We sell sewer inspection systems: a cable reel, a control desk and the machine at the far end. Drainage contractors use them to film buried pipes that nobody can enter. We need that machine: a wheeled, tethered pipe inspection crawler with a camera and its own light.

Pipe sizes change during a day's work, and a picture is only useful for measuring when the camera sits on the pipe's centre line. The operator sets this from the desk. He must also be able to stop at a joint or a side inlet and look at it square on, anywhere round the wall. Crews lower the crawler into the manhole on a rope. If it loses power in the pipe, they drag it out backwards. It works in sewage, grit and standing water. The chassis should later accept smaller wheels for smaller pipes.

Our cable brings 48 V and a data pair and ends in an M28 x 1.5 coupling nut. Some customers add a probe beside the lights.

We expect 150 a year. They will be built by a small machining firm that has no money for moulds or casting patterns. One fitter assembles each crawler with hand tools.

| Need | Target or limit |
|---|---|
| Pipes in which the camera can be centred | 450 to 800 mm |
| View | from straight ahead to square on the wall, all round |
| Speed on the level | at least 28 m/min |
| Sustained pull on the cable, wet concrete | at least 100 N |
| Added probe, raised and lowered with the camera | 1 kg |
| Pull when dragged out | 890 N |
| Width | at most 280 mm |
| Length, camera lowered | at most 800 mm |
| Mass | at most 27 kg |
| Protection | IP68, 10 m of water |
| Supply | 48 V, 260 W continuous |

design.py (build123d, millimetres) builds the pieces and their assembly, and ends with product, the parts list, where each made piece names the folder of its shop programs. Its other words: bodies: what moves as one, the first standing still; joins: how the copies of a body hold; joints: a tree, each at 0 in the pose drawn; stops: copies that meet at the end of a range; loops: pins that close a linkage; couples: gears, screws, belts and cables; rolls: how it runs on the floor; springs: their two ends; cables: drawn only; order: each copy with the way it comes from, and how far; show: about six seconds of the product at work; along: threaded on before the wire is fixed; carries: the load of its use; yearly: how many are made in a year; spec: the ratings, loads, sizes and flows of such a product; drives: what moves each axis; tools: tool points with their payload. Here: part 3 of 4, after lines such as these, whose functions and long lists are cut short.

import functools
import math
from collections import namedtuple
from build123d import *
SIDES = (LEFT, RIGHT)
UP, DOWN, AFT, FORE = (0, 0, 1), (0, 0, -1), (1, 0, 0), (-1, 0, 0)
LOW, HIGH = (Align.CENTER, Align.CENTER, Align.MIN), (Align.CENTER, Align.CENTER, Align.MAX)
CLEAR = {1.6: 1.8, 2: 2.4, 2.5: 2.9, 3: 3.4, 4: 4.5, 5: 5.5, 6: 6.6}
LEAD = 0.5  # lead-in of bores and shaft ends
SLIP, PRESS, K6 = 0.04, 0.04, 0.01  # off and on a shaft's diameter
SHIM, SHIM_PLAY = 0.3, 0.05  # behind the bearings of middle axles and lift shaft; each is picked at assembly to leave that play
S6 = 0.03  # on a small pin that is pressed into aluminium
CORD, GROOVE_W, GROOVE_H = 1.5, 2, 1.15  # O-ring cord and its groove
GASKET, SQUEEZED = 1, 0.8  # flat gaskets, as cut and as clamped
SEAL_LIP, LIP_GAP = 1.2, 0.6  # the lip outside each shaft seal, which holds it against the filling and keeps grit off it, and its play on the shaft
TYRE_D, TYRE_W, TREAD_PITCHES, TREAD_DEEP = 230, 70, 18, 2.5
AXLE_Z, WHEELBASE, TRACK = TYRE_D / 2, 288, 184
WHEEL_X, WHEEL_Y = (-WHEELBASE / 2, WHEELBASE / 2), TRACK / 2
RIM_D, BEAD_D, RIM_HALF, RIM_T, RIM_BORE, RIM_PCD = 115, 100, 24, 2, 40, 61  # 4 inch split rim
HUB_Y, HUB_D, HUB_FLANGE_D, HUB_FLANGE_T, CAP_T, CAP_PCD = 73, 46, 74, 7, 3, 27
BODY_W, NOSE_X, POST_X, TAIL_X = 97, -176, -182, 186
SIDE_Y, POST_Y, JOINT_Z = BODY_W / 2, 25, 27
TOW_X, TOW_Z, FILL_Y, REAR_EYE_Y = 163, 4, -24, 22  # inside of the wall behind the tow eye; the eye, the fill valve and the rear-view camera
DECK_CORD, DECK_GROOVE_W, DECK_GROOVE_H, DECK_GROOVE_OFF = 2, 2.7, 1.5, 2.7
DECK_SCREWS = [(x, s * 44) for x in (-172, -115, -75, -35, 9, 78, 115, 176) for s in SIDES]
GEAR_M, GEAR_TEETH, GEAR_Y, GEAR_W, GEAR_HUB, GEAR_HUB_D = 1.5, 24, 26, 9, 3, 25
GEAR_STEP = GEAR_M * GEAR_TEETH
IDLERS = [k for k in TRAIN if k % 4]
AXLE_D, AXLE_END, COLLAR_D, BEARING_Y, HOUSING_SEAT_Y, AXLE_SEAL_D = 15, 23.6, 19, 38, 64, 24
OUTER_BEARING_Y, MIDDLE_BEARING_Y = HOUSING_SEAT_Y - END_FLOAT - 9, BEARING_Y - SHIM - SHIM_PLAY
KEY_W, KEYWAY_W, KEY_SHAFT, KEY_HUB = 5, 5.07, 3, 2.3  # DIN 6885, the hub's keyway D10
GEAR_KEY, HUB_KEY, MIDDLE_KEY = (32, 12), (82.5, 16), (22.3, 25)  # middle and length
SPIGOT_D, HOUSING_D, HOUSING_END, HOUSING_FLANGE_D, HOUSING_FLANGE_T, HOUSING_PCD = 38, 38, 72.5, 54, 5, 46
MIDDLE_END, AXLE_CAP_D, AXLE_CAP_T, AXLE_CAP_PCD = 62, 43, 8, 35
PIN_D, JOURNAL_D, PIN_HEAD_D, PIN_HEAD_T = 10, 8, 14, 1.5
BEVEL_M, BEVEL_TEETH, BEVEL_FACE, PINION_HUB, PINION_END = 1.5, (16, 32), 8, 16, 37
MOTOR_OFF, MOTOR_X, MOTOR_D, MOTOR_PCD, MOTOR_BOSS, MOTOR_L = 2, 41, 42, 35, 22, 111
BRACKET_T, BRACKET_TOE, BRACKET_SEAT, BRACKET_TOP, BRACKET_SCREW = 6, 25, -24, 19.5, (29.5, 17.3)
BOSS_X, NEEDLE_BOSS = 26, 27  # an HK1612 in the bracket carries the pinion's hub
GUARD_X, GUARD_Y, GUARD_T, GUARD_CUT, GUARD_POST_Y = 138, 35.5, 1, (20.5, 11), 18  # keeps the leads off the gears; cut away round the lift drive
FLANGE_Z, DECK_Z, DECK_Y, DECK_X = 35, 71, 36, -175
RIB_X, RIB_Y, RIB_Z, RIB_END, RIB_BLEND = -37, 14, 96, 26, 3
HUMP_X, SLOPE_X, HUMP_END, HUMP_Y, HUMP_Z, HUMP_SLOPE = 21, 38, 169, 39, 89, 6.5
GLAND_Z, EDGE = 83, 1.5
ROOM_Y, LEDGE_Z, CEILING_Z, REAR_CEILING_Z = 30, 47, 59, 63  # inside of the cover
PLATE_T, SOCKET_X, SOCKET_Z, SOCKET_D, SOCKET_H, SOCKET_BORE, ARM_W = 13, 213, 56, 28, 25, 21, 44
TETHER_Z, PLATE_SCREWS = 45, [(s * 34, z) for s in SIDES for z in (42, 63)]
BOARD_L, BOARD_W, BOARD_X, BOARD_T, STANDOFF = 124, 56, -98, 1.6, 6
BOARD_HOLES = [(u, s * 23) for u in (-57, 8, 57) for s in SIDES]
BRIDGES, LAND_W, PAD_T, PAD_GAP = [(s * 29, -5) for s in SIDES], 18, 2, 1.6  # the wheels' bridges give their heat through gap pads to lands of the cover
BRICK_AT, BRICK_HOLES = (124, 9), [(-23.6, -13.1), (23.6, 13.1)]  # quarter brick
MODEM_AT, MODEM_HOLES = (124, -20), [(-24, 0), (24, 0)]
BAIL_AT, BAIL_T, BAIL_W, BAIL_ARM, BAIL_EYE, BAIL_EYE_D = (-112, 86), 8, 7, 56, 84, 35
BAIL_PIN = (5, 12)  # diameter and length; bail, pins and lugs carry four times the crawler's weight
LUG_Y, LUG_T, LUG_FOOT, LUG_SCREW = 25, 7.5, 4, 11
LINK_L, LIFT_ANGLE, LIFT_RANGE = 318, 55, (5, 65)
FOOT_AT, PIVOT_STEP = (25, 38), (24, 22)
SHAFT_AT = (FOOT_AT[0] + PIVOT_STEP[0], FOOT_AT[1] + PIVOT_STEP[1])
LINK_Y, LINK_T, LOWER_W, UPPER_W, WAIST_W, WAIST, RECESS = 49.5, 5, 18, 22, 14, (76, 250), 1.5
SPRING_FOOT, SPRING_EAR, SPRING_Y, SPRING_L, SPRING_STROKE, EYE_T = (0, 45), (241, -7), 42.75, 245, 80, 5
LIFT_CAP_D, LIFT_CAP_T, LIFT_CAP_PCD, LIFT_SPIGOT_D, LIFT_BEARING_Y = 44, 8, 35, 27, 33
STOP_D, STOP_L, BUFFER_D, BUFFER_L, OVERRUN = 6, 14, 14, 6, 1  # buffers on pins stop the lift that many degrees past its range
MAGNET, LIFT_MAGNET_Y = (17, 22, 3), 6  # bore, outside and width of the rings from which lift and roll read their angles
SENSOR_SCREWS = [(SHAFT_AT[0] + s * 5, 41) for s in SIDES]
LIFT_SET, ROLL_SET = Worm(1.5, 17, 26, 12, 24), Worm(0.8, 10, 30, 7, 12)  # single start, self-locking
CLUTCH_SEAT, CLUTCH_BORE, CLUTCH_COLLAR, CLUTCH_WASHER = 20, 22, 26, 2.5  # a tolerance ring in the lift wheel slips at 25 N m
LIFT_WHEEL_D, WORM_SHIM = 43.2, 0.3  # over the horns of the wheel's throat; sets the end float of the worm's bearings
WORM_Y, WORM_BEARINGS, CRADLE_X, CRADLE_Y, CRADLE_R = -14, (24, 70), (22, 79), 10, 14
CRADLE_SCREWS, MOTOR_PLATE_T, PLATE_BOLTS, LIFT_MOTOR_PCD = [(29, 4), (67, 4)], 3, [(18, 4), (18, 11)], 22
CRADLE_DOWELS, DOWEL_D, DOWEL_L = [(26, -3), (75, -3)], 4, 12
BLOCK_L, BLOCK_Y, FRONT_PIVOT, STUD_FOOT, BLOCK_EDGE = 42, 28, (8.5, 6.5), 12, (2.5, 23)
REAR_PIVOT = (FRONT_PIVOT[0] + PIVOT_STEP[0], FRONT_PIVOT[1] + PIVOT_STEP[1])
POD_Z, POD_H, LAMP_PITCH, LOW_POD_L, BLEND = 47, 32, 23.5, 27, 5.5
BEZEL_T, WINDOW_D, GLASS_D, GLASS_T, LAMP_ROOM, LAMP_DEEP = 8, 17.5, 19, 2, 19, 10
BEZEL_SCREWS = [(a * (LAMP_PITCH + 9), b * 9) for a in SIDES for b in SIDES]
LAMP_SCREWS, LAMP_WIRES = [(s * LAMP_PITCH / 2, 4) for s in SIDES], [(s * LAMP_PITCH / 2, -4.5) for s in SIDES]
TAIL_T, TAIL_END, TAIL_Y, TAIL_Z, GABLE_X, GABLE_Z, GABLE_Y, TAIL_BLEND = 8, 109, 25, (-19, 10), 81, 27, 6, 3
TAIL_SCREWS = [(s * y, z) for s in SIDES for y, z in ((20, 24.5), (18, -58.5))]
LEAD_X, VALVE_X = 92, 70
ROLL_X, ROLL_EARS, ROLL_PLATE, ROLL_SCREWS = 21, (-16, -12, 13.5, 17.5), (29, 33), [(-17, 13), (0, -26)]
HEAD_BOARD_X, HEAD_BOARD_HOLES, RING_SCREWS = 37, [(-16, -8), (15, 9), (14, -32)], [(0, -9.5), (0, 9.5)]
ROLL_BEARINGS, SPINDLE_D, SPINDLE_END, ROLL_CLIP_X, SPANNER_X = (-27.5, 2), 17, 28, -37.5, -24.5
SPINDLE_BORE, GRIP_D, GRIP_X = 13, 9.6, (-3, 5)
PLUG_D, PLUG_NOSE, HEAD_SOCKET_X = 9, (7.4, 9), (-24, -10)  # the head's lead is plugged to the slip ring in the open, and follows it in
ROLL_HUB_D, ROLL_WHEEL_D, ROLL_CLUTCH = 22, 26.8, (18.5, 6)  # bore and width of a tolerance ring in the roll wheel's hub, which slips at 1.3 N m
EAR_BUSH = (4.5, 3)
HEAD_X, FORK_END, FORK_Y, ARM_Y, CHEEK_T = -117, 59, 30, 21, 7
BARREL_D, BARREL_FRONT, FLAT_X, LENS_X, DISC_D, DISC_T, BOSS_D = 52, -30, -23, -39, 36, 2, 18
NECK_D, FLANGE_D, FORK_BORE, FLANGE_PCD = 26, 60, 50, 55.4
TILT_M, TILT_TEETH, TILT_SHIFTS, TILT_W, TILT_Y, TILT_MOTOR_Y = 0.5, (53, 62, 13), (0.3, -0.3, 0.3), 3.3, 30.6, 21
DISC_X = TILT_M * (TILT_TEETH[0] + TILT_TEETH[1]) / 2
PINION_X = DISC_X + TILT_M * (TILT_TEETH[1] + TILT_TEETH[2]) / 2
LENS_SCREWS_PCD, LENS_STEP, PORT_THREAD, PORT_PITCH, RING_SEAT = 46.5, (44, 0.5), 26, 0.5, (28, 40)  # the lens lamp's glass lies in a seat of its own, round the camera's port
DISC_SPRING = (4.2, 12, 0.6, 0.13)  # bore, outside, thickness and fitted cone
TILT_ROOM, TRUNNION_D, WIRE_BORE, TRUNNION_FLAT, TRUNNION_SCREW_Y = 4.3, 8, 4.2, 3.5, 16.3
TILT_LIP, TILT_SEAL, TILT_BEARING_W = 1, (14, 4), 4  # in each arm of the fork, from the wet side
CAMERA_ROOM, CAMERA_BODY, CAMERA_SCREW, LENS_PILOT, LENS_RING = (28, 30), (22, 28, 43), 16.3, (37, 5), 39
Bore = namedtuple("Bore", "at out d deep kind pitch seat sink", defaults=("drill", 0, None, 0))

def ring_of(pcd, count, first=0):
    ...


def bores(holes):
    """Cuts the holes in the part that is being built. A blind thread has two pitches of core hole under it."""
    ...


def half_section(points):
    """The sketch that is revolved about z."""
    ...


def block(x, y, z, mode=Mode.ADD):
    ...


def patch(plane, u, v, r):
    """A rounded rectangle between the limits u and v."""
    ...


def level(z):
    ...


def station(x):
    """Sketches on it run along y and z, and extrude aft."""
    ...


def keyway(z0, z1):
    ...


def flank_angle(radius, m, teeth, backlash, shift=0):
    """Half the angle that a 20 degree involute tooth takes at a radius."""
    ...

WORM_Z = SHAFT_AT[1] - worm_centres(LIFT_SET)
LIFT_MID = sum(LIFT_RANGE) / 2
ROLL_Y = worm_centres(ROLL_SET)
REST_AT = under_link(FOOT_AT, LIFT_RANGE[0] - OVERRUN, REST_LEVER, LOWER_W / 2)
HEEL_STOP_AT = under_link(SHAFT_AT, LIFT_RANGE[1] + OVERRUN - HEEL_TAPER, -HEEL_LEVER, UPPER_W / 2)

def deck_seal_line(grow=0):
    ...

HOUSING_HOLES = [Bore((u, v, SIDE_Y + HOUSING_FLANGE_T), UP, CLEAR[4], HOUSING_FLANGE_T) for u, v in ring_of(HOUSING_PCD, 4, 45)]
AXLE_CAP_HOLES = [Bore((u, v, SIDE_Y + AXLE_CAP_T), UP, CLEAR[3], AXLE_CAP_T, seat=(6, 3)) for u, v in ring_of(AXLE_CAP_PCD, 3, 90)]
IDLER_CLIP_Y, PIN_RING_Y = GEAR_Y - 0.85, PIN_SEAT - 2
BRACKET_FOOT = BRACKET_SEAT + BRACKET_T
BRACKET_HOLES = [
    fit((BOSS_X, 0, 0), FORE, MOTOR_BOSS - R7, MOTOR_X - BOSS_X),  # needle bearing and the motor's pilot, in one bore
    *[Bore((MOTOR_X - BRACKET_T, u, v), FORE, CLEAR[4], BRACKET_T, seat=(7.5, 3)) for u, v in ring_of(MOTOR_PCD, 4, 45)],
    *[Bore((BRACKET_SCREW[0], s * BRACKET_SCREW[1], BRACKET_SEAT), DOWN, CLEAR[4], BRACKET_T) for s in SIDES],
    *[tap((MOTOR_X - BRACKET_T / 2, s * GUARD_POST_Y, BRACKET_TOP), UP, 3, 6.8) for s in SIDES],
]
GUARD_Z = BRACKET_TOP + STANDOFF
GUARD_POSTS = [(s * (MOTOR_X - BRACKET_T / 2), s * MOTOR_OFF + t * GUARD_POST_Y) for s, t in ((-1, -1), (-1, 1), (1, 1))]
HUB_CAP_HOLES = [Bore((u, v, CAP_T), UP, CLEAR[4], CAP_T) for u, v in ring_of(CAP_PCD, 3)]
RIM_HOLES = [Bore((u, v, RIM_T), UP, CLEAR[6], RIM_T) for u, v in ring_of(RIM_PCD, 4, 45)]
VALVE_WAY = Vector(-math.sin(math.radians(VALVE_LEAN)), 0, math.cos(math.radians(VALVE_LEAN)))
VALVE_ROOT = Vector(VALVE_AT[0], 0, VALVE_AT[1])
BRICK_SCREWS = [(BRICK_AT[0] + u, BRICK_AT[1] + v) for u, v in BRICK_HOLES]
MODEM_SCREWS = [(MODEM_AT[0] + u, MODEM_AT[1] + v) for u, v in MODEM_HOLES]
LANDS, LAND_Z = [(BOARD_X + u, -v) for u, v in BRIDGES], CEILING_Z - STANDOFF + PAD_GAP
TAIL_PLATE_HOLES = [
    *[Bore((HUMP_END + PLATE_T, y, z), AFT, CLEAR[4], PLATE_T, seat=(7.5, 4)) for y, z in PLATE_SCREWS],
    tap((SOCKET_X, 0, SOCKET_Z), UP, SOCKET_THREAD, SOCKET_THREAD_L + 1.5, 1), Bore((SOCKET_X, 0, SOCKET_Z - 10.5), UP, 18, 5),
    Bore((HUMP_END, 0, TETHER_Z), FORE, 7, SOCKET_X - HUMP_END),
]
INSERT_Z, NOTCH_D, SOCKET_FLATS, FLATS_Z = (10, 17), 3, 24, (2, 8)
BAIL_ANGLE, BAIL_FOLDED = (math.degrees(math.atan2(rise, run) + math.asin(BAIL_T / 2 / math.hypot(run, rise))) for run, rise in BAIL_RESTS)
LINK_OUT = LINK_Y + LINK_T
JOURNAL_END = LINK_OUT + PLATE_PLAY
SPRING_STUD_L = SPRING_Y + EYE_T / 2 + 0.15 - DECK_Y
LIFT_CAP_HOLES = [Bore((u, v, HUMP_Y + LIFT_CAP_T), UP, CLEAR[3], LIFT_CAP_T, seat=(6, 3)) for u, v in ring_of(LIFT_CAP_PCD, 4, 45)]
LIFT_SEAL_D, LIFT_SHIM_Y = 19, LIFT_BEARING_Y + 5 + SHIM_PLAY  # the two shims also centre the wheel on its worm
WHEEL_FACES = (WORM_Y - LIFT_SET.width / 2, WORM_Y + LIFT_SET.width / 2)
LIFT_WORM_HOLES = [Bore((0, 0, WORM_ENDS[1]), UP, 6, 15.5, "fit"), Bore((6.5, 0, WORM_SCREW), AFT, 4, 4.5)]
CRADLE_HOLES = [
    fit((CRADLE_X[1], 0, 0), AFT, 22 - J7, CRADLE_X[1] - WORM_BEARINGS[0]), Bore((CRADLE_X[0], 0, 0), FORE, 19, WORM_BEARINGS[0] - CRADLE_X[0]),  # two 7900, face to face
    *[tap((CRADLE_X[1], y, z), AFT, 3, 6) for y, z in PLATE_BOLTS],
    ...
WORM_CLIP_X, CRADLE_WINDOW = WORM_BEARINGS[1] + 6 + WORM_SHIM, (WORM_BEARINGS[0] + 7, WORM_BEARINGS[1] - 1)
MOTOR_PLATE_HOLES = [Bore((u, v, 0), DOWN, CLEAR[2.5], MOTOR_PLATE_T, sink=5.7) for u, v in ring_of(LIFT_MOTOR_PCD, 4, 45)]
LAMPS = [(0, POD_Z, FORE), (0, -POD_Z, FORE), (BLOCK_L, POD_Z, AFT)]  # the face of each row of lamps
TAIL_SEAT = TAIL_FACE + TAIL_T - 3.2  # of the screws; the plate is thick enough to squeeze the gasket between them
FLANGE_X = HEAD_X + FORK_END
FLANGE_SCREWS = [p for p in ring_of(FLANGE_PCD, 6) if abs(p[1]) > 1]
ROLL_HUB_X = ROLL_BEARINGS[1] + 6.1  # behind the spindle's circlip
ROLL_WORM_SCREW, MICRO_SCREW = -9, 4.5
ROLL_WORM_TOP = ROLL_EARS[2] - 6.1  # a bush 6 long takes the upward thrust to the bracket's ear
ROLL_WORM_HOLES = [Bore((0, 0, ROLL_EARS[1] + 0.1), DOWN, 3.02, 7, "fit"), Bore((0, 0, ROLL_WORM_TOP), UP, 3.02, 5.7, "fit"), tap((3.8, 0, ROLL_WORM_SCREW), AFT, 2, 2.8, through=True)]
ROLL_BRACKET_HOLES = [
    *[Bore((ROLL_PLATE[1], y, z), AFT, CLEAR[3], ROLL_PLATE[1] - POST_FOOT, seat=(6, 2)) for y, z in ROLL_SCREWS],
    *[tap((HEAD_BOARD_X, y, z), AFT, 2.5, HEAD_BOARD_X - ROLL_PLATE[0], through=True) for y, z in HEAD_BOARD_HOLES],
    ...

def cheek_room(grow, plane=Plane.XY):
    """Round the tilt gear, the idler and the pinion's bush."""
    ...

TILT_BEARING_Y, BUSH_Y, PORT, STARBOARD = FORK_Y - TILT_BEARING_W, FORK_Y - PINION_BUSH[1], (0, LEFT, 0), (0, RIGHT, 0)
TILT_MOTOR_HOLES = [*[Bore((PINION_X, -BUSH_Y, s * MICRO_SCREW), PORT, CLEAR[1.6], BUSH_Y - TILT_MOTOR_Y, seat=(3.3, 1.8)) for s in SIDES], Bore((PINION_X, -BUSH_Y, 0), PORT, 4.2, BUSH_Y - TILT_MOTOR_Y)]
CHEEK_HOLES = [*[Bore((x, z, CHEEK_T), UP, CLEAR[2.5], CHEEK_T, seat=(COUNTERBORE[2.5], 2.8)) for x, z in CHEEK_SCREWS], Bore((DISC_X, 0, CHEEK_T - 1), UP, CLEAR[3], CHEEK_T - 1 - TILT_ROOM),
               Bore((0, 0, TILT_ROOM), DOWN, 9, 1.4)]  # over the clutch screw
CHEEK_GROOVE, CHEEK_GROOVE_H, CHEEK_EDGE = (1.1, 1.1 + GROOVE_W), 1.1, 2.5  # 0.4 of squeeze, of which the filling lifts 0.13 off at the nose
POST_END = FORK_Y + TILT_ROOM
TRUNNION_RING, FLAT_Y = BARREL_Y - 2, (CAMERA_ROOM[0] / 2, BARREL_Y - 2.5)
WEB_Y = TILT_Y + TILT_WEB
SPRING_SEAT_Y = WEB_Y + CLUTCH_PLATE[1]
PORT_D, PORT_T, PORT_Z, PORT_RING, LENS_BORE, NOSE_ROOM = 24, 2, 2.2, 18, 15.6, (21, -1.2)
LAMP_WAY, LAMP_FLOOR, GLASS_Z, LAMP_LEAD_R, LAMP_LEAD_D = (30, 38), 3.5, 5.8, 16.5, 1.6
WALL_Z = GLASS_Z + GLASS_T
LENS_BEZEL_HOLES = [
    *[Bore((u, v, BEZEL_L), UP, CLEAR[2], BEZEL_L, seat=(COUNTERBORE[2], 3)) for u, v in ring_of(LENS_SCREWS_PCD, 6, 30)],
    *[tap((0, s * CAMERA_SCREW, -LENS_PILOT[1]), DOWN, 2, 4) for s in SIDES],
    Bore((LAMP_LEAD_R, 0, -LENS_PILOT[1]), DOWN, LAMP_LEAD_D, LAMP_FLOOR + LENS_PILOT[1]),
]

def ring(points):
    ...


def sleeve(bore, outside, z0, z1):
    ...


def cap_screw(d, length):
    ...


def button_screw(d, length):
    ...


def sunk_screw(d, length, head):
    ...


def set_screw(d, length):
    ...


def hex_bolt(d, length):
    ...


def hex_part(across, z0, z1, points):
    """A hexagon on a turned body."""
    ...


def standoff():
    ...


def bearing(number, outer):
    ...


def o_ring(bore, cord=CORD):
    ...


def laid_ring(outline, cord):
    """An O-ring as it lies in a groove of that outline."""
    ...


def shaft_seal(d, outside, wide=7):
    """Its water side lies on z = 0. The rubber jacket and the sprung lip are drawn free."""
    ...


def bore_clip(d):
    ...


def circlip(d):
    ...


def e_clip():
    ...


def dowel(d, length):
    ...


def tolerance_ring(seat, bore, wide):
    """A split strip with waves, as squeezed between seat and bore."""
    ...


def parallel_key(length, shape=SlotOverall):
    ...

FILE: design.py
def bevel_gear(teeth, mate, bore, hub, end):
    """Its cone's apex is the origin; a tooth of the wheel and a gap of the pinion lie on +x."""
    m, cone = BEVEL_M, math.atan2(teeth, mate)
    reach, virtual = m * math.hypot(teeth, mate) / 2, teeth / math.cos(cone)
    small, pitch = 1 - BEVEL_FACE / reach, m * virtual / 2
    point = lambda h, f: (f * (reach * math.sin(cone) + h * math.cos(cone)), f * (reach * math.cos(cone) - h * math.sin(cone)))
    side = [(r * math.cos(a) - pitch, r * math.sin(a)) for r in (pitch + k * m for k in (-1.5, -0.6, 0, 0.5, 1)) for a in [flank_angle(r, m, virtual, 0.16)]]
    section = lambda f: Wire.make_polygon([(point(h, f)[0], f * w, point(h, f)[1]) for h, w in side + [(h, -w) for h, w in side[::-1]]])
    tooth = Solid.make_loft([section(0.99), section(small + 0.01)], ruled=True)
    toe, heel, back = point(-1.25 * m, small), point(-1.25 * m, 1), point(-1.25 * m - 0.3 - (teeth > mate), 1)
    with BuildPart() as gear:
        revolve(half_section([(0, toe[1]), (2 * toe[0], toe[1]), (2 * heel[0], heel[1]), (2 * back[0], back[1]), (hub, back[1]), (hub, end, LEAD), (0, end)]), Axis.Z)
        add([tooth.rotate(Axis.Z, (k + 0.5 * (teeth < mate)) * 360 / teeth) for k in range(teeth)])
        Cylinder(bore / 2, 4 * end, mode=Mode.SUBTRACT)
    return gear.part


BEVEL_END = GEAR_Y - GEAR_HUB - MOTOR_OFF
BEVEL_SCREW = Bore((0, 13.5, BEVEL_END - 3), (0, 1, 0), 3, 7)


def make_bevel_wheel():
    with BuildPart() as wheel:
        add(bevel_gear(*BEVEL_TEETH[::-1], AXLE_D, 27, BEVEL_END))
        keyway(0, BEVEL_END)
        bores([BEVEL_SCREW])
    return wheel.part


def make_bevel_pinion():
    with BuildPart() as pinion:
        add(bevel_gear(*BEVEL_TEETH, 10 + SLIP, PINION_HUB, PINION_END))
        block((4 + SLIP / 2, 6), (-3.5, 3.5), (21, PINION_END))  # its bore has a flat; the thrust seats it on the end of the shaft's flat
    return pinion.part


def gear_motor(d, gears, length, boss, boss_high, shaft, pcd, thread):
    """The gearhead's face lies on z = 0; motor and encoder run to -z."""
    with BuildPart() as motor:
        revolve(half_section([(0, -length), (0.9 * d, -length, 1), (0.9 * d, 10 - length), (d - 0.3, 10 - length, 1), (d - 0.3, -gears), (d, -gears), (d, 0, 0.4), (boss, 0), (boss, boss_high, 0.3),
                              (shaft + 0.1, boss_high), (shaft + 0.1, -8), (0, -8)]), Axis.Z)
        block((-6, 6), (0.4 * d, 0.45 * d + 3), (2 - length, 8 - length))  # keyed six-way plug
        bores([Bore((u, v, 0), UP, thread, 8) for u, v in ring_of(pcd, 4, 45)])
    return motor.part


def flatted_shaft(d, inside, length, flat, flat_from):
    with BuildPart() as shaft:
        revolve(half_section([(0, -inside), (d, -inside), (d, length, 0.05 * d), (0, length)]), Axis.Z)
        block((flat, d), (-d, d), (flat_from, length), Mode.SUBTRACT)
    return shaft.part


def micro_motor(gears):
    """Size N20, with a gearbox of that length."""
    end = -gears - 15
    with BuildPart() as motor:
        Box(12, 10, gears, align=HIGH)
        Cylinder(2, 0.8, align=LOW)
        with BuildSketch(level(end)):
            Circle(6)
            Rectangle(13, 10, mode=Mode.INTERSECT)
        extrude(amount=15)
        block((-6, 6), (-5, 5), (end - 3, end))  # encoder and plug
        Cylinder(3.8, 8 - end, align=HIGH)
        bores([Bore((0, 0, 0.8), UP, 3.06, 5.3), *[Bore((s * MICRO_SCREW, 0, 0), UP, 1.6, 2) for s in SIDES]])
    return motor.part


def gas_eye(x, way):
    with BuildPart() as eye:
        with BuildSketch(level(-EYE_T / 2)):
            with Locations((x, 0)):
                Circle(5)
                Rectangle(12, 7, align=(Align.MIN if way > 0 else Align.MAX, Align.CENTER))
                Circle(3.05, mode=Mode.SUBTRACT)
        extrude(amount=EYE_T)
    return eye.part


SPRING_TUBE = 125


def make_spring_tube():
    """Its eye is the origin, and it runs along +x."""
    with BuildPart() as tube:
        add(ring([(0, 11), (12, 11, 1.5), (12, SPRING_TUBE, 1), (4.1, SPRING_TUBE), (4.1, 16), (0, 16)]), rotation=(0, 90, 0))
        add(gas_eye(0, 1))
    return tube.part


def make_spring_rod():
    with BuildPart() as rod:
        add(sleeve(0, 4, 11, SPRING_L - SPRING_STROKE - 18), rotation=(0, 90, 0))
        add(gas_eye(0, 1))
    return rod.part


def tyre_outline(inset):
    """Half the section, from the bead round to the crown, that far inside the tread."""
    r, w = TYRE_D / 2 - inset, TYRE_W / 2 - inset
    return [(RIM_D / 2 + 1, RIM_HALF - inset), (68, w - 4.5), (84, w), (r - 18, w - 2), (r - 6, w - 13), (r, 0)]


def tyre_body(inset):
    half = tyre_outline(inset)
    with BuildPart() as solid:
        with BuildSketch(Plane.XZ):
            with BuildLine():
                Spline(*half, *[(r, -z) for r, z in half[-2::-1]])
                Polyline((half[0][0], -half[0][1]), (BEAD_D / 2, -half[0][1]), (BEAD_D / 2, half[0][1]), half[0])
            make_face()
        revolve(axis=Axis.Z)
    return solid.part


# One pitch of one side: lines of (degrees round the tyre, degrees round its section)
TREAD = [[(0, 23), (13, 10), (20, 23)], [(0, 23), (-3.5, 38), (-4, 56), (-3, 80)], [(13, 33), (6.5, 42), (9, 46), (7.5, 62), (7, 80)]]
TREAD_CENTRE, TREAD_GROOVE = 80, 2.2
SHOULDER_R, SHOULDER_STEP, BEAD_RIB = 86, 1.3, (64, 28, 0.9)  # the tread stands proud of the side wall; radius, height and size of the rib round the bead


def tread_groove(line, side):
    """A groove that follows the tread; its floor lies TREAD_DEEP under it."""
    outline = Edge.make_spline([(r, 0, z) for r, z in (lambda h: h + [(r, -z) for r, z in h[-2::-1]])(tyre_outline(0))])
    reach = lambda b: min((outline @ (k / 200) for k in range(101)), key=lambda p: abs(math.degrees(math.atan2(p.Z, p.X - TREAD_CENTRE)) - b))
    spots = []
    for a, b in line:
        p, turn = reach(b), a + 10 * (side < 0)
        out = (p - Vector(TREAD_CENTRE, 0, 0)).normalized()
        spots.append([Vector(v.X, 0, side * v.Z).rotate(Axis.Z, turn) for v in (p, out)])
    cuts = []
    for (p, m), (q, n) in zip(spots, spots[1:]):
        plane = Plane((p + q) / 2, q - p, (q - p).cross((m + n).cross(q - p)))
        cuts.append(Solid.make_box((q - p).length + 1.2, TREAD_GROOVE, 8, plane).translate(-plane.x_dir * ((q - p).length / 2 + 0.6) - plane.y_dir * TREAD_GROOVE / 2 - plane.z_dir * (TREAD_DEEP - 0.8)))
    return cuts


def make_tyre():
    with BuildPart() as tyre:
        add(tyre_body(0))
        add(tyre_body(7), mode=Mode.SUBTRACT)
        with BuildSketch(Plane.XZ):
            with BuildLine():
                ThreePointArc((67, 30.5), (77, 32.9), (SHOULDER_R, TYRE_W / 2 - SHOULDER_STEP))
                Polyline((SHOULDER_R, TYRE_W / 2 - SHOULDER_STEP), (SHOULDER_R + 1, TYRE_W / 2 + 1), (67, TYRE_W / 2 + 1), (67, 30.5))
            make_face()
            mirror(about=Plane.XZ)
        revolve(axis=Axis.Z, mode=Mode.SUBTRACT)
        with Locations(*[(0, 0, s * BEAD_RIB[1]) for s in SIDES]):
            Torus(BEAD_RIB[0], BEAD_RIB[2])
        grooves = [cut for side in SIDES for line in TREAD for cut in tread_groove(line, side)]
        add([cut.rotate(Axis.Z, 1 + k * 360 / TREAD_PITCHES) for k in range(TREAD_PITCHES) for cut in grooves], mode=Mode.SUBTRACT)
    return tyre.part


def make_tube():
    with BuildPart() as tube:
        add(tyre_body(7.1))
        add(tyre_body(8.5) - sleeve(0, BEAD_D + 3, -TYRE_W, TYRE_W), mode=Mode.SUBTRACT)
        with Locations(Plane(VALVE_ROOT, z_dir=VALVE_WAY)):
            add(ring([(0, -10), (7.5, -10), (7.5, 5), (6, 12), (6, 14), (8.5, 14), (8, 25, 1), (0, 25)]))
    return tube.part


def make_eye_bolt():
    with BuildPart() as bolt:
        add(ring([(0, -13), (8, -13, 0.75), (8, 0), (20, 0), (20, 2.7), (4.5, 6), (0, 6)]))
        with Locations((0, 0, 18)):
            Torus(14, 4, rotation=(90, 0, 0))
    return bolt.part


def unit_box(length, wide, high, holes):
    """A potted module on its base plate."""
    with BuildPart() as unit:
        Box(length, wide, 2, align=LOW)
        Box(length - 18, wide, high, align=LOW)
        bores([Bore((u, v, 0), DOWN, CLEAR[3], 2) for u, v in holes])
    return unit.part


ROTOR_D = 7 - SLIP

def make_socket_insert():
    low, high = INSERT_Z
    with BuildPart() as insert:
        add(sleeve(0, SOCKET_BORE - 0.06, low, high))
        with Locations((SOCKET_BORE / 2, 0, low)):
            Cylinder((NOTCH_D - 0.06) / 2, high - low, align=LOW)  # its key
        with Locations((0, 0, low - 4)), PolarLocations(4.5, 6):
            Cylinder(0.8, 17, align=LOW)
    return insert.part


def make_angle_sensor():
    """A potted Hall chip; its back lies on z = 0, and its screws on the x axis."""
    with BuildPart() as sensor:
        extrude(patch(Plane.XY, (-8, 8), (-3.5, 10.5), 1.5), 3.5)
        bores([Bore((x - SHAFT_AT[0], 0, 0), DOWN, CLEAR[2.5], 3.5) for x, z in SENSOR_SCREWS])
    return sensor.part


BARB, BARB_X = 0.4, (HEAD_SOCKET_X[1] - 3, HEAD_SOCKET_X[1] - 1.5)


def make_head_socket():
    (front, mouth), (bore, deep) = HEAD_SOCKET_X, PLUG_NOSE
    with BuildPart() as socket:
        add(ring([(0, front), (PLUG_D, front, LEAD), (PLUG_D, mouth), (bore, mouth, 0.3), (bore, mouth - deep), (0, mouth - deep)]))
        block((0, PLUG_D), (-0.7, 0.7), (mouth - 6, mouth), Mode.SUBTRACT)  # keyway
        for s in SIDES:
            block((-PLUG_D, 0), (s * 1.6, s * 2), (mouth - deep + 0.5, mouth), Mode.SUBTRACT)  # the latch's tongue
        block((-PLUG_D, 0), (-0.8, 0.8), (BARB_X[0] - 0.1, BARB_X[1] + 0.1), Mode.SUBTRACT)
    return socket.part


def make_ring_plug():
    mouth, nose, tip = HEAD_SOCKET_X[1], PLUG_NOSE[0] - 0.1, HEAD_SOCKET_X[1] - PLUG_NOSE[1] + 0.2
    with BuildPart() as plug:
        add(ring([(0, tip), (nose, tip, LEAD), (nose, mouth), (PLUG_D, mouth), (PLUG_D, mouth + 5, LEAD), (ROTOR_D, mouth + 5), (ROTOR_D, mouth + 10, 0.3), (0, mouth + 10)]))
        block((0, PLUG_D / 2 - 0.1), (-0.6, 0.6), (mouth - 5.5, mouth))  # key
        with BuildSketch(Plane.XZ):
            Polygon((0.1 - nose / 2, BARB_X[0]), (0.1 - nose / 2, BARB_X[1]), (-PLUG_NOSE[0] / 2 - BARB, BARB_X[1]), align=None)
        extrude(amount=0.7, both=True)
    return plug.part


def make_ring_stator():
    """The slip ring's flange bears on z = 0."""
    with BuildPart() as stator:
        add(ring([(7.1, -25), (12.4, -25), (12.4, 0), (24, 0), (24, 1.5), (0, 1.5), (0, -20), (7.1, -20)]))
        bores([Bore((u, v, 0), DOWN, 2.2, 1.5) for u, v in RING_SCREWS])
    return stator.part


CAMERA_EAR, CAMERA_NOSE = 1.5, 3.5


def make_camera():
    """Its ears bear on z = 0, and it looks along +z."""
    wide, high, length = CAMERA_BODY
    with BuildPart() as camera:
        extrude(patch(level(-length), (-wide / 2, wide / 2), (-high / 2, high / 2), 6), length - CAMERA_EAR)
        extrude(patch(level(-CAMERA_EAR), (-3, 3), (-CAMERA_SCREW - 1.8, CAMERA_SCREW + 1.8), 2.5), CAMERA_EAR)
        add(ring([(0, -CAMERA_EAR), (20, -CAMERA_EAR), (20, CAMERA_NOSE), (15, CAMERA_NOSE), (15, 7, 0.3), (13, 7), (11, 5.5), (0, 6.3)]))
        block((-5, 5), (-2, 2), (-length - 4, -length))  # keyed plug
        bores([Bore((0, s * CAMERA_SCREW, 0), UP, 2.2, CAMERA_EAR) for s in SIDES])
    return camera.part


def make_lens_lamp():
    with BuildPart() as lamp:
        add(sleeve(LAMP_WAY[0] + 0.4, LAMP_WAY[1] - 0.4, 0, 1))
        with Locations((0, 0, 1)), PolarLocations(sum(LAMP_WAY) / 4, 12, 15):
            Box(2.8, 3.5, 0.8, align=LOW)
    return lamp.part


# ---- Places

def on(at, z, x):
    return Location(Plane(at, x, z))


def up(z, x=0, y=0, turn=0):
    return Location((x, y, z), (0, 0, turn))


def flipped(z, x=0, y=0):
    return Location((x, y, z), (180, 0, 0))


def outward(frame, s, x=0, z=0):
    """Its z runs from the middle plane out to that side, and its y upward."""
    return frame * on((x, 0, z), (0, s, 0), (-s, 0, 0))


def spot(frame, *at):
    return list((frame * Location(at)).position)


def heads(frame, holes, lift=0):
    """Where the screws of these holes bear."""
    return [frame * Location(Plane(Vector(h.at) + Vector(h.out) * (lift - (h.seat[1] if h.seat else 0)), z_dir=h.out)) for h in holes]


def keyed(frame, key):
    return frame * on((AXLE_D / 2 - KEY_SHAFT, 0, key[0]), AFT, UP)


CHASSIS = up(AXLE_Z)
ALONG = Vector(-math.cos(math.radians(LIFT_ANGLE)), 0, math.sin(math.radians(LIFT_ANGLE)))
ACROSS = Vector(ALONG.Z, 0, -ALONG.X)
FOOT, SHAFT, GAS_FOOT = (Vector(x, 0, AXLE_Z + z) for x, z in (FOOT_AT, SHAFT_AT, SPRING_FOOT))
GAS_TOP = SHAFT + ALONG * SPRING_EAR[0] + ACROSS * SPRING_EAR[1]
BLOCK = Location(FOOT + ALONG * LINK_L - Vector(FRONT_PIVOT[0], 0, FRONT_PIVOT[1]))
HEAD = BLOCK * Location((HEAD_X, 0, 0))
ROLL = BLOCK * Location(station(0))
WHEELS = [(s, x) for s in SIDES for x in WHEEL_X]
AXLES = [outward(CHASSIS, s, x) for s, x in WHEELS]
TURNED = [axle * up(0, turn=turn) for axle, turn in zip(AXLES, (180, 270, 270, 0))]
MIDDLES = [outward(CHASSIS, s) for s in SIDES]
IDLER_PLACES = [(s, k) for s in SIDES for k in IDLERS]
PINS = [outward(CHASSIS, s, k * GEAR_STEP) for s, k in IDLER_PLACES]
MOTORS = [CHASSIS * up(0, y=s * MOTOR_OFF, turn=90 - 90 * s) for s in SIDES]
MOTOR_FACES = [m * on((MOTOR_X, 0, 0), FORE, (0, -1, 0)) for m in MOTORS]
PINIONS = [m * on((0, 0, 0), AFT, UP) for m in MOTORS]
LIFT_CAPS = [outward(CHASSIS, s, *SHAFT_AT) * up(0, turn=90 - s * (90 - LIFT_MID)) for s in SIDES]
STOPS = [outward(CHASSIS, s, *at) * up(SIDE_Y) for at in (REST_AT, HEEL_STOP_AT) for s in SIDES]
LIFT_SHAFT = on(SHAFT, (0, 1, 0), -ALONG)
CRADLE = CHASSIS * up(WORM_Z, y=WORM_Y)
WORM = CRADLE * on((SHAFT_AT[0], 0, 0), AFT, UP) * up(0, turn=-LIFT_SET.teeth * (90 - LIFT_ANGLE))
MOTOR_PLATE = CRADLE * Location(station(CRADLE_X[1]))
LIFT_MOTOR_X = CRADLE_X[1] + MOTOR_PLATE_T
UPPER_LINKS = [on(SHAFT + Vector(0, s * LINK_Y, 0), (0, s, 0), ALONG) for s in SIDES]
LOWER_LINKS = [on(FOOT + Vector(0, s * LINK_Y, 0), (0, s, 0), ALONG) for s in SIDES]
STUDS = [outward(BLOCK, s, *pivot) for pivot in (FRONT_PIVOT, REAR_PIVOT) for s in SIDES]
FEET = [outward(CHASSIS, s, *FOOT_AT) for s in SIDES]
GAS_FEET = [outward(CHASSIS, s, *SPRING_FOOT) for s in SIDES]
GAS_TOPS = [outward(Location(GAS_TOP), s) for s in SIDES]
LUGS = [CHASSIS * up(DECK_Z, BAIL_AT[0], s * LUG_Y, turn=90 - 90 * s) for s in SIDES]
BAIL_PIVOTS = [outward(CHASSIS, s, *BAIL_AT) for s in SIDES]
SENSOR = CHASSIS * on((SHAFT_AT[0], CRADLE_Y, SENSOR_SCREWS[0][1]), (0, 1, 0), FORE)
MAIN_BOARD = CHASSIS * flipped(CEILING_Z - STANDOFF, BOARD_X)
SOCKET = CHASSIS * up(SOCKET_Z, SOCKET_X)
ROWS = [BLOCK * on((x, 0, z), out, (0, out[0], 0)) for x, z, out in LAMPS]
LAMP_PLACES = [row * up(0, k * LAMP_PITCH) for row in ROWS for k in (-1, 0, 1)]
ROLL_WORM = BLOCK * on((ROLL_X, ROLL_Y, 0), UP, (0, -1, 0))
CHEEKS = [HEAD * on((0, s * FORK_Y, 0), (0, s, 0), AFT) for s in SIDES]
TRUNNIONS = [HEAD * on((0, 0, 0), (0, s, 0), AFT) for s in SIDES]
TILT_MOTOR = TRUNNIONS[0] * up(TILT_MOTOR_Y, PINION_X)
LENS = HEAD * on((BARREL_FRONT, 0, 0), FORE, (0, -1, 0))
CAMERA = LENS * up(-LENS_PILOT[1])
GLANDS = [CHASSIS * on((RIB_X, 0, GLAND_Z), FORE, (0, 1, 0)), BLOCK * flipped(TAIL_Z[0], LEAD_X)]

if __name__ == "__main__":
    made = {name[5:]: make() for name, make in list(globals().items()) if name.startswith("make_") and make.__module__ == __name__}
    bolt, clip, washer, nut = hex_bolt(6, 12), e_clip(), sleeve(5.3, 12, 0, 1), hex_part(7, 0, 3.2, [(4, 0), (6.8, 0), (6.8, 5, 0.5), (4, 5)])
    pivot_bush, gap_pad = ring([(8, -4.5), (10, -4.5, 0.4), (10, 0), (15, 0), (15, 1), (8, 1)]), Box(LAND_W, LAND_W, PAD_T)
    drive_motor, drive_shaft = gear_motor(MOTOR_D, 42, MOTOR_L, MOTOR_BOSS - 0.05, 2.5, 10, MOTOR_PCD, 4), flatted_shaft(10, 8, 21, 4, 4)
    lift_motor, lift_motor_shaft = gear_motor(28, 36, 78, 14, 2, 6, LIFT_MOTOR_PCD, 2.5), flatted_shaft(6, 8, 20, 2.5, 6)
    micro_shaft, magnet = flatted_shaft(3, 4.5, 10, 1, 4), sleeve(*MAGNET[:2], 0, MAGNET[2])
    rim_washer, buffer = sleeve(6.4, 12, 0, 1.6), sleeve(STOP_D - 0.3, BUFFER_D, 0, BUFFER_L)
    gland = hex_part(14, 0, 11, [(5.6, -6), (12, -6, 0.7), (12, 5), (13.4, 5), (13.4, 16, 2.5), (5.6, 16)])
    valve = hex_part(11, 0, 3, [(0, -4), (8, -4, 0.5), (8, 1), (9, 1), (9, 8, 1.5), (0, 8)])
    reflector, glass, post = ring([(6, 0), (9, 0), (18, 8), (18, 9), (16.5, 9)]), sleeve(0, GLASS_D, 0, GLASS_T), standoff()
    deck_ring, cheek_ring = laid_ring(deck_seal_line(), DECK_CORD), laid_ring(cheek_room(sum(CHEEK_GROOVE) / 2), CORD)
    seat = GROOVE_H - CORD / 2  # of an O-ring's middle under the face that presses it
    ring_of_spigot = lambda d: o_ring(d - 2.5)  # the stock size, stretched 0.2 into its groove
    assembly = Compound(children=[
        CHASSIS * made["body"],  # Body-1
        *[p * made["idler_pin"] for p in PINS],  # Idler pin
        *[p * up(PIN_RING_Y) * ring_of_spigot(PIN_D) for p in PINS],  # Pin O-ring
        *[p * flipped(GEAR_Y + GEAR_W) * up(0, turn=k % 2 * 180 / GEAR_TEETH) * made["idler"] for p, (s, k) in zip(PINS, IDLER_PLACES)],  # Idler
        *[p * up(GEAR_Y) * bearing(628, True) for p in PINS],  # Idler bearing outer
        *[p * up(GEAR_Y) * bearing(628, False) for p in PINS],  # Idler bearing inner
        *[p * up(IDLER_CLIP_Y + 0.02, turn=-90) * clip for p in PINS],  # Idler clip
        *[a * made["axle_housing"] for a in AXLES],  # Axle housing
        *[a * up((BEARING_Y + 0.2 + SIDE_Y) / 2) * ring_of_spigot(SPIGOT_D) for a in AXLES],  # Housing O-ring
        *[p * cap_screw(4, 12) for a in AXLES for p in heads(a, HOUSING_HOLES)],  # Housing screw
        *[a * up(y) * bearing(6002, True) for a in AXLES for y in (BEARING_Y, OUTER_BEARING_Y)],  # Axle bearing outer
        *[a * up(y) * bearing(6002, False) for a in AXLES for y in (BEARING_Y, OUTER_BEARING_Y)],  # Axle bearing inner
        *[a * flipped(HOUSING_END - SEAL_LIP) * shaft_seal(AXLE_D, AXLE_SEAL_D) for a in AXLES],  # Axle seal
        *[m * flipped(SIDE_Y + AXLE_CAP_T - SEAL_LIP) * shaft_seal(AXLE_D, AXLE_SEAL_D) for m in MIDDLES],  # Axle seal
        *[a * made["wheel_axle"] for a in TURNED],  # Wheel axle
        *[keyed(a, GEAR_KEY) * parallel_key(GEAR_KEY[1], Rectangle) for a in TURNED],  # Gear key
        *[a * up(GEAR_Y) * made["axle_gear"] for a in TURNED],  # Axle gear
        *[m * flipped(GEAR_Y + GEAR_W) * made["axle_gear"] for m in MIDDLES],  # Axle gear
        *[a * up(GEAR_Y - 1) * circlip(AXLE_D) for a in TURNED],  # Gear circlip
        *[m * made["middle_axle"] for m in MIDDLES],  # Middle axle
        *[keyed(m, MIDDLE_KEY) * parallel_key(MIDDLE_KEY[1]) for m in MIDDLES],  # Middle key
        *[m * up(2) * bearing(6800, True) for m in MIDDLES],  # Pedestal bearing outer
        *[m * up(2) * bearing(6800, False) for m in MIDDLES],  # Pedestal bearing inner
        *[m * up(MIDDLE_BEARING_Y) * bearing(6902, True) for m in MIDDLES],  # Middle bearing outer
        *[m * up(MIDDLE_BEARING_Y) * bearing(6902, False) for m in MIDDLES],  # Middle bearing inner
        *[m * up(BEARING_Y + 7 - SHIM) * sleeve(20, 27.9, 0, SHIM) for m in MIDDLES],  # Middle shim
        *[m * made["axle_cap"] for m in MIDDLES],  # Axle cap
        *[m * up((BEARING_Y + 7 + SIDE_Y) / 2) * ring_of_spigot(28) for m in MIDDLES],  # Axle cap O-ring
        *[p * cap_screw(3, 10) for m in MIDDLES for p in heads(m, AXLE_CAP_HOLES)],  # Axle cap screw
        *[m * up(MOTOR_OFF) * made["bevel_wheel"] for m in MIDDLES],  # Bevel wheel
        *[p * set_screw(3, 6) for m in MIDDLES for p in heads(m * up(MOTOR_OFF), [BEVEL_SCREW])],  # Bevel set screw
        *[m * made["motor_bracket"] for m in MOTORS],  # Motor bracket
        *[m * up(BRACKET_FOOT, BRACKET_SCREW[0], t * BRACKET_SCREW[1]) * cap_screw(4, 12) for m in MOTORS for t in SIDES],  # Bracket screw
        *[f * drive_motor for f in MOTOR_FACES],  # Drive motor
        *[f * up(0, turn=90) * drive_shaft for f in MOTOR_FACES],  # Drive motor shaft
        *[p * cap_screw(4, 10) for m in MOTORS for p in heads(m, BRACKET_HOLES[1:5])],  # Drive motor screw
        *[p * made["bevel_pinion"] for p in PINIONS],  # Bevel pinion
        *[p * up(BOSS_X + 0.2) * made["needle_bearing_cup"] for p in PINIONS],  # Pinion bearing outer
        *[p * up(BOSS_X + 0.2) * made["needle_bearing_needles"] for p in PINIONS],  # Pinion bearing inner
        CHASSIS * up(GUARD_Z) * made["gear_guard"],  # Gear guard-1
        *[CHASSIS * up(GUARD_Z + GUARD_T, x, y) * button_screw(3, 5) for x, y in GUARD_POSTS],  # Guard screw
        *[keyed(a, HUB_KEY) * parallel_key(HUB_KEY[1]) for a in TURNED],  # Hub key
        *[a * made["hub"] for a in TURNED],  # Hub
        *[a * flipped(WHEEL_Y) * made["inner_rim"] for a in TURNED],  # Inner rim
        *[a * up(WHEEL_Y) * made["outer_rim"] for a in TURNED],  # Outer rim
        *[a * up(WHEEL_Y) * made["tyre"] for a in TURNED],  # Tyre
        *[a * up(WHEEL_Y) * made["tube"] for a in TURNED],  # Inner tube
        *[p * rim_washer for a in TURNED for p in heads(a * up(WHEEL_Y), RIM_HOLES)],  # Rim washer
        *[p * bolt for a in TURNED for p in heads(a * up(WHEEL_Y), RIM_HOLES, 1.6)],  # Rim bolt
        *[a * up(WHEEL_Y) * made["hub_cap"] for a in TURNED],  # Hub cap
        *[p * cap_screw(4, 8) for a in TURNED for p in heads(a * up(WHEEL_Y), HUB_CAP_HOLES)],  # Hub cap screw
        *[a * up(WHEEL_Y + CAP_T) * cap_screw(6, 12) for a in TURNED],  # Wheel screw
        CHASSIS * on((TAIL_X, 0, TOW_Z), AFT, UP) * made["eye_bolt"],  # Tow eye-1
        CHASSIS * on((TAIL_X, FILL_Y, TOW_Z), AFT, (0, 1, 0)) * valve,  # Fill valve-1
        CHASSIS * on((TAIL_X, REAR_EYE_Y, TOW_Z), AFT, UP) * ring([(0, -12), (12, -12, LEAD), (12, 0), (15, 0), (15, 2.5, LEAD), (8, 2.5), (8, 1.5), (0, 1.5)]),  # Rear camera-1
        CHASSIS * up(JOINT_Z - DECK_GROOVE_H + DECK_CORD / 2) * deck_ring,  # Deck O-ring-1
        CHASSIS * made["deck_cover"],  # Deck cover-1
        *[CHASSIS * up(FLANGE_Z, x, y) * button_screw(4, 14) for x, y in DECK_SCREWS],  # Deck screw
        *[CHASSIS * flipped(CEILING_Z, BOARD_X + u, v) * post for u, v in BOARD_HOLES],  # Standoff
        *[CHASSIS * up(BRACKET_TOP, x, y) * post for x, y in GUARD_POSTS],  # Standoff
        *[CHASSIS * up(LAND_Z - PAD_GAP / 2, x, y) * gap_pad for x, y in LANDS],  # Gap pad
        MAIN_BOARD * made["main_board"],  # Main board-1
        *[MAIN_BOARD * up(BOARD_T, u, -v) * cap_screw(3, 5) for u, v in BOARD_HOLES],  # Main board screw
        CHASSIS * flipped(REAR_CEILING_Z, *BRICK_AT) * unit_box(58, 37, 12, [(u, -v) for u, v in BRICK_HOLES]),  # Converter-1
        CHASSIS * flipped(REAR_CEILING_Z, *MODEM_AT) * unit_box(56, 16, 10, MODEM_HOLES),  # Modem-1
        *[CHASSIS * flipped(REAR_CEILING_Z - 2, x, y) * cap_screw(3, 8) for x, y in BRICK_SCREWS + MODEM_SCREWS],  # Module screw
        CHASSIS * made["tail_plate"],  # Tail plate-1
        CHASSIS * on((HUMP_END + seat, 0, TETHER_Z), AFT, UP) * o_ring(11),  # Tail O-ring-1
        *[p * cap_screw(4, 16) for p in heads(CHASSIS, TAIL_PLATE_HOLES[:4])],  # Tail plate screw
        SOCKET * made["tether_socket"],  # Tether socket-1
        SOCKET * up(-seat) * o_ring(22),  # Socket O-ring-1
        SOCKET * made["socket_insert"],  # Socket insert-1
        *[p * made["bail_lug"] for p in LUGS],  # Bail lug
        *[p * up(LUG_FOOT, t * LUG_SCREW) * cap_screw(4, 10) for p in LUGS for t in SIDES],  # Lug screw
        CHASSIS * Location((BAIL_AT[0], 0, BAIL_AT[1]), (0, -BAIL_ANGLE, 0)) * up(-BAIL_T / 2) * made["bail"],  # Bail-1
        *[p * up(DECK_Y - BAIL_PIN[1]) * made["grooved_pin"] for p in BAIL_PIVOTS],  # Bail pin
        BAIL_PIVOTS[0] * made["left_bail_spring"],  # Left bail spring-1
        BAIL_PIVOTS[1] * made["right_bail_spring"],  # Right bail spring-1
        *[p * gland for p in GLANDS],  # Cable gland
        *[c * made["lift_cap"] for c in LIFT_CAPS],  # Lift cap
        *[c * up((LIFT_BEARING_Y + HUMP_Y) / 2) * ring_of_spigot(LIFT_SPIGOT_D) for c in LIFT_CAPS],  # Lift cap O-ring
        *[p * cap_screw(3, 10) for c in LIFT_CAPS for p in heads(c, LIFT_CAP_HOLES)],  # Lift cap screw
        *[p * up(BUFFER_L - STOP_L) * dowel(STOP_D, STOP_L) for p in STOPS],  # Stop pin
        *[p * buffer for p in STOPS],  # Stop buffer
        *[c * up(LIFT_BEARING_Y) * bearing(6801, True) for c in LIFT_CAPS],  # Lift bearing outer
        *[c * up(LIFT_BEARING_Y) * bearing(6801, False) for c in LIFT_CAPS],  # Lift bearing inner
        *[c * up(LIFT_SHIM_Y) * sleeve(17, 20.9, 0, SHIM) for c in LIFT_CAPS],  # Lift shim
        *[c * flipped(HUMP_Y + LIFT_CAP_T - SEAL_LIP) * shaft_seal(12, LIFT_SEAL_D, 5) for c in LIFT_CAPS],  # Lift seal
        LIFT_SHAFT * made["lift_shaft"],  # Lift shaft-1
        LIFT_SHAFT * up(WORM_Y) * tolerance_ring(CLUTCH_SEAT, CLUTCH_BORE, LIFT_SET.width),  # Tolerance ring-1
        LIFT_SHAFT * up(WORM_Y) * made["lift_wheel"],  # Lift wheel-1
        LIFT_SHAFT * flipped(WHEEL_FACES[0]) * sleeve(AXLE_D + 0.1, 24, 0, CLUTCH_WASHER),  # Clutch washer-1
        LIFT_SHAFT * up(WHEEL_FACES[0] - CLUTCH_WASHER - 1) * circlip(AXLE_D),  # Gear circlip-5
        LIFT_SHAFT * up(LIFT_MAGNET_Y) * magnet,  # Ring magnet-1
        CRADLE * made["worm_cradle"],  # Worm cradle-1
        *[p * cap_screw(5, 25) for p in heads(CRADLE, CRADLE_HOLES[-2:])],  # Cradle screw
        *[CHASSIS * up(LEDGE_Z - DOWEL_L / 2, x, y) * dowel(DOWEL_D, DOWEL_L) for x, y in CRADLE_DOWELS],  # Cradle dowel
        SENSOR * made["angle_sensor"],  # Angle sensor-1
        *[SENSOR * up(3.5, x - SHAFT_AT[0]) * cap_screw(2.5, 6) for x, z in SENSOR_SCREWS],  # Sensor screw
        WORM * made["lift_worm"],  # Lift worm-1
        *[WORM * up(x - SHAFT_AT[0]) * bearing(7900, True) for x in WORM_BEARINGS],  # Worm bearing outer
        *[WORM * up(x - SHAFT_AT[0]) * bearing(7900, False) for x in WORM_BEARINGS],  # Worm bearing inner
        CRADLE * Location(station(WORM_CLIP_X - WORM_SHIM)) * sleeve(16, 21.9, 0, WORM_SHIM),  # Worm shim-1
        CRADLE * Location(station(WORM_CLIP_X)) * bore_clip(22),  # Worm circlip-1
        heads(WORM, LIFT_WORM_HOLES[1:])[0] * set_screw(4, 4),  # Worm set screw-1
        MOTOR_PLATE * made["motor_plate"],  # Motor plate-1
        *[MOTOR_PLATE * up(MOTOR_PLATE_T, u, v) * cap_screw(3, 8) for u, v in PLATE_BOLTS],  # Motor plate screw
        CRADLE * on((LIFT_MOTOR_X, 0, 0), FORE, UP) * lift_motor,  # Lift motor-1
        WORM * flipped(LIFT_MOTOR_X - SHAFT_AT[0]) * lift_motor_shaft,  # Lift motor shaft-1
        *[p * sunk_screw(2.5, 8, 5.6) for p in heads(MOTOR_PLATE, MOTOR_PLATE_HOLES, -0.05)],  # Lift motor screw
        UPPER_LINKS[0] * made["left_upper_link"],  # Left upper link-1
        UPPER_LINKS[1] * made["right_upper_link"],  # Right upper link-1
        *[p * made["lower_link"] for p in LOWER_LINKS],  # Lower link
        *[p * flipped(LINK_Y) * pivot_bush for p in STUDS + FEET],  # Pivot bush
        *[p * made["pivot_stud"] for p in STUDS],  # Pivot stud
        *[p * made["foot_pin"] for p in FEET],  # Foot pin
        *[p * up(JOURNAL_END) * washer for p in STUDS + FEET],  # Pivot washer
        *[c * up(LINK_OUT) * washer for c in LIFT_CAPS],  # Pivot washer
        *[p * up(JOURNAL_END + 1) * button_screw(5, 35) for p in STUDS],  # Stud screw
        *[p * up(JOURNAL_END + 1) * button_screw(5, 16) for p in FEET],  # Foot screw
        *[c * up(LINK_OUT + 1) * button_screw(5, 10) for c in LIFT_CAPS],  # Shaft screw
        *[on(GAS_TOP + Vector(0, s * SPRING_Y, 0), (0, 1, 0), GAS_FOOT - GAS_TOP) * made["spring_tube"] for s in SIDES],  # Gas spring tube
        *[on(GAS_FOOT + Vector(0, s * SPRING_Y, 0), (0, 1, 0), GAS_TOP - GAS_FOOT) * made["spring_rod"] for s in SIDES],  # Gas spring rod
        *[p * up(DECK_Y) * made["spring_stud"] for p in GAS_FEET],  # Spring stud
        *[p * flipped(LINK_Y) * made["spring_stud"] for p in GAS_TOPS],  # Spring stud
        *[p * up(DECK_Y + SPRING_STUD_L) * button_screw(4, 16) for p in GAS_FEET],  # Spring foot screw
        *[p * up(LINK_OUT - RECESS) * button_screw(4, 20) for p in GAS_TOPS],  # Spring ear screw
        *[p * flipped(LINK_Y - SPRING_STUD_L) * nut for p in GAS_TOPS],  # Spring nut
        BLOCK * made["light_block"],  # Light block-1
        *[r * up(-LAMP_DEEP) * made["lamp_board"] for r in ROWS],  # Lamp board
        *[r * up(BOARD_T - LAMP_DEEP, u, v) * cap_screw(2, 5) for r in ROWS for u, v in LAMP_SCREWS],  # Lamp board screw
        *[p * up(BOARD_T - LAMP_DEEP) * reflector for p in LAMP_PLACES],  # Reflector
        *[r * up((SQUEEZED - GASKET) / 2) * made["bezel_gasket"] for r in ROWS[:2]],  # Bezel gasket
        ROLL * up(BLOCK_L + (SQUEEZED - GASKET) / 2) * made["rear_gasket"],  # Rear gasket-1
        *[r * up(SQUEEZED) * made["lamp_bezel"] for r in ROWS],  # Lamp bezel
        *[p * up(SQUEEZED + 1) * glass for k, p in enumerate(LAMP_PLACES) if k != 4],  # Lamp glass
        LAMP_PLACES[4] * up(SQUEEZED + 1) * glass,  # Dark glass-1
        *[r * up(SQUEEZED + BEZEL_T - 4, u, v) * cap_screw(2.5, 10) for r in ROWS for u, v in BEZEL_SCREWS],  # Bezel screw
        BLOCK * made["tail_housing"],  # Tail housing-1
        *[ROLL * up(TAIL_SEAT, y, z) * cap_screw(3, 10) for y, z in TAIL_SCREWS],  # Tail housing screw
        BLOCK * up(TAIL_Z[1], VALVE_X) * valve,  # Fill valve-2
        ROLL * made["collar"],  # Collar-1
        ROLL * up(seat) * o_ring(36),  # Collar O-ring-1
        ROLL * up(ROLL_CLIP_X + 1.6) * shaft_seal(20, 35),  # Roll seal-1
        ROLL * up(ROLL_CLIP_X + 0.1) * bore_clip(35),  # Seal circlip-1
        *[ROLL * up(x) * bearing(6803, True) for x in ROLL_BEARINGS],  # Roll bearing outer
        *[ROLL * up(x) * bearing(6803, False) for x in ROLL_BEARINGS],  # Roll bearing inner
        ROLL * made["spindle"],  # Spindle-1
        ROLL * up(ROLL_BEARINGS[1] + 5) * circlip(SPINDLE_D),  # Spindle circlip-1
        ROLL * up(FLANGE_X - 2) * ring_of_spigot(FORK_BORE),  # Spindle O-ring-1
        *[ROLL * up(FLANGE_X + 3, u, v) * cap_screw(2.5, 8) for u, v in FLANGE_SCREWS],  # Spindle screw
        ROLL * up(ROLL_X) * made["roll_wheel"],  # Roll wheel-1
        ROLL * up(ROLL_HUB_X + (ROLL_CLUTCH[1] + LEAD) / 2) * tolerance_ring(SPINDLE_D - SLIP, *ROLL_CLUTCH),  # Roll clutch ring-1
        ROLL * up(ROLL_X + ROLL_SET.width / 2) * magnet,  # Ring magnet-2
        ROLL * made["head_socket"],  # Head socket-1
        ROLL * made["ring_plug"],  # Ring plug-1
        ROLL * sleeve(ROTOR_D - 0.4, GRIP_D + 0.4, -4.5, 7),  # Ring sleeve-1
        BLOCK * made["roll_bracket"],  # Roll bracket-1
        *[p * cap_screw(3, 25) for p in heads(BLOCK, ROLL_BRACKET_HOLES[:2])],  # Roll bracket screw
        ROLL_WORM * made["roll_worm"],  # Roll worm-1

        heads(ROLL_WORM, ROLL_WORM_HOLES[2:], 0.2)[0] * set_screw(2, 3),  # Roll worm screw-1
        ROLL_WORM * up(ROLL_WORM_TOP - 5) * dowel(3, 16),  # Worm pin-1
        ROLL_WORM * up(ROLL_WORM_TOP) * sleeve(3.02, 6, 0, 6),  # Thrust bush-1
        ROLL_WORM * flipped(ROLL_EARS[1]) * ring([(3.02, 0), (EAR_BUSH[0] + S6, 0, 0.2), (EAR_BUSH[0] + S6, EAR_BUSH[1]), (3.02, EAR_BUSH[1], 0.15)]),  # Ear bush-1
        ROLL_WORM * up(ROLL_EARS[0], turn=90) * micro_motor(9),  # Roll motor-1
        ROLL_WORM * up(ROLL_EARS[0]) * micro_shaft,  # Roll motor shaft-1
        *[ROLL_WORM * up(ROLL_EARS[1] - 1.8, 0, s * MICRO_SCREW) * cap_screw(1.6, 4) for s in SIDES],  # Roll motor screw
        ROLL * up(ROLL_PLATE[1]) * made["ring_stator"],  # Slip ring stator-1
        ROLL * up(ROLL_PLATE[1]) * sleeve(0, ROTOR_D, -31, -20),  # Slip ring rotor-1
        *[ROLL * up(ROLL_PLATE[1] + 1.5, y, z) * cap_screw(2, 5) for y, z in RING_SCREWS],  # Slip ring screw
        ROLL * up(HEAD_BOARD_X) * made["head_board"],  # Head board-1
        *[ROLL * up(HEAD_BOARD_X + BOARD_T, y, z) * cap_screw(2.5, 6) for y, z in HEAD_BOARD_HOLES],  # Head board screw
        HEAD * made["fork"],  # Fork-1
        *[c * made["cheek"] for c in CHEEKS],  # Cheek
        *[c * up(CHEEK_GROOVE_H - CORD / 2) * cheek_ring for c in CHEEKS],  # Cheek O-ring
        *[p * cap_screw(2.5, 8) for c in CHEEKS for p in heads(c, CHEEK_HOLES[:4])],  # Cheek screw
        *[t * up(0, DISC_X) * made["cheek_post"] for t in TRUNNIONS],  # Cheek post
        *[t * up(POST_END - seat, DISC_X) * o_ring(4) for t in TRUNNIONS],  # Post O-ring
        *[c * up(CHEEK_T - 1, DISC_X, turn=-10) * made["cheek_disc"] for c in CHEEKS],  # Cheek disc
        *[c * up(CHEEK_T - 1 + DISC_T, DISC_X) * button_screw(3, 8) for c in CHEEKS],  # Disc screw
        *[t * up(ARM_Y + TILT_LIP) * shaft_seal(TRUNNION_D, *TILT_SEAL) for t in TRUNNIONS],  # Tilt seal
        *[t * up(TILT_BEARING_Y) * bearing("618/8", True) for t in TRUNNIONS],  # Tilt bearing outer
        *[t * up(TILT_BEARING_Y) * bearing("618/8", False) for t in TRUNNIONS],  # Tilt bearing inner
        TRUNNIONS[0] * made["drive_trunnion"],  # Drive trunnion-1
        TRUNNIONS[1] * made["wire_trunnion"],  # Wire trunnion-1
        *[t * up(TRUNNION_RING + 0.75) * o_ring(6.5, 1) for t in TRUNNIONS],  # Trunnion O-ring
        *[t * on((-TRUNNION_FLAT - 5, 0, TRUNNION_SCREW_Y), FORE, UP) * set_screw(3, 5) for t in TRUNNIONS],  # Trunnion screw
        TRUNNIONS[0] * up(TILT_Y) * made["tilt_gear"],  # Tilt gear-1
        TRUNNIONS[0] * up(WEB_Y) * made["clutch_plate"],  # Clutch plate-1
        TRUNNIONS[0] * up(SPRING_SEAT_Y) * made["disc_spring"],  # Clutch spring-1
        TRUNNIONS[0] * up(SPRING_SEAT_Y + sum(DISC_SPRING[2:])) * button_screw(4, 6),  # Clutch screw-1
        TRUNNIONS[0] * up(0, PINION_X) * made["pinion_bush"],  # Pinion bush-1
        TRUNNIONS[0] * up(TILT_Y, DISC_X, turn=180 / TILT_TEETH[1]) * made["tilt_idler"],  # Tilt idler-1
        TRUNNIONS[0] * up(TILT_Y, PINION_X, turn=180) * made["tilt_pinion"],  # Tilt pinion-1
        TILT_MOTOR * up(0, turn=90) * micro_motor(12),  # Tilt motor-1
        TILT_MOTOR * up(0, turn=180) * micro_shaft,  # Tilt motor shaft-1
        *[p * cap_screw(1.6, 4) for p in heads(HEAD, TILT_MOTOR_HOLES[:2])],  # Tilt motor screw
        HEAD * made["barrel"],  # Barrel-1
        CAMERA * made["camera"],  # Camera-1
        LENS * up(0, LAMP_LEAD_R) * sleeve(1.1, LAMP_LEAD_D - SLIP, -LENS_PILOT[1], LAMP_FLOOR),  # Lead sleeve-1
        LENS * up(LAMP_FLOOR) * made["lens_lamp"],  # Lens lamp-1
        LENS * sleeve(RING_SEAT[0] + 0.2, RING_SEAT[1] - 0.2, GLASS_Z, WALL_Z),  # Ring glass-1
        *[CAMERA * flipped(-CAMERA_EAR, 0, s * CAMERA_SCREW) * cap_screw(2, 5) for s in SIDES],  # Camera screw
        LENS * made["lens_bezel"],  # Lens bezel-1
        LENS * up(-seat) * o_ring(LENS_RING),  # Lens O-ring-1
        *[p * cap_screw(2, 10) for p in heads(LENS, LENS_BEZEL_HOLES[:6])],  # Lens screw
        LENS * up(PORT_Z - seat) * o_ring(PORT_RING),  # Window O-ring-1
        LENS * up(PORT_Z) * sleeve(0, PORT_D, 0, PORT_T),  # Window-1
        LENS * up(PORT_Z + PORT_T) * made["window_ring"],  # Window ring-1
    ])

# ---- Product

ALUMINIUM, STAINLESS, SHEET = "aluminium 6061-T6", "stainless steel 303", "stainless steel 304"
Y = [0, 1, 0]
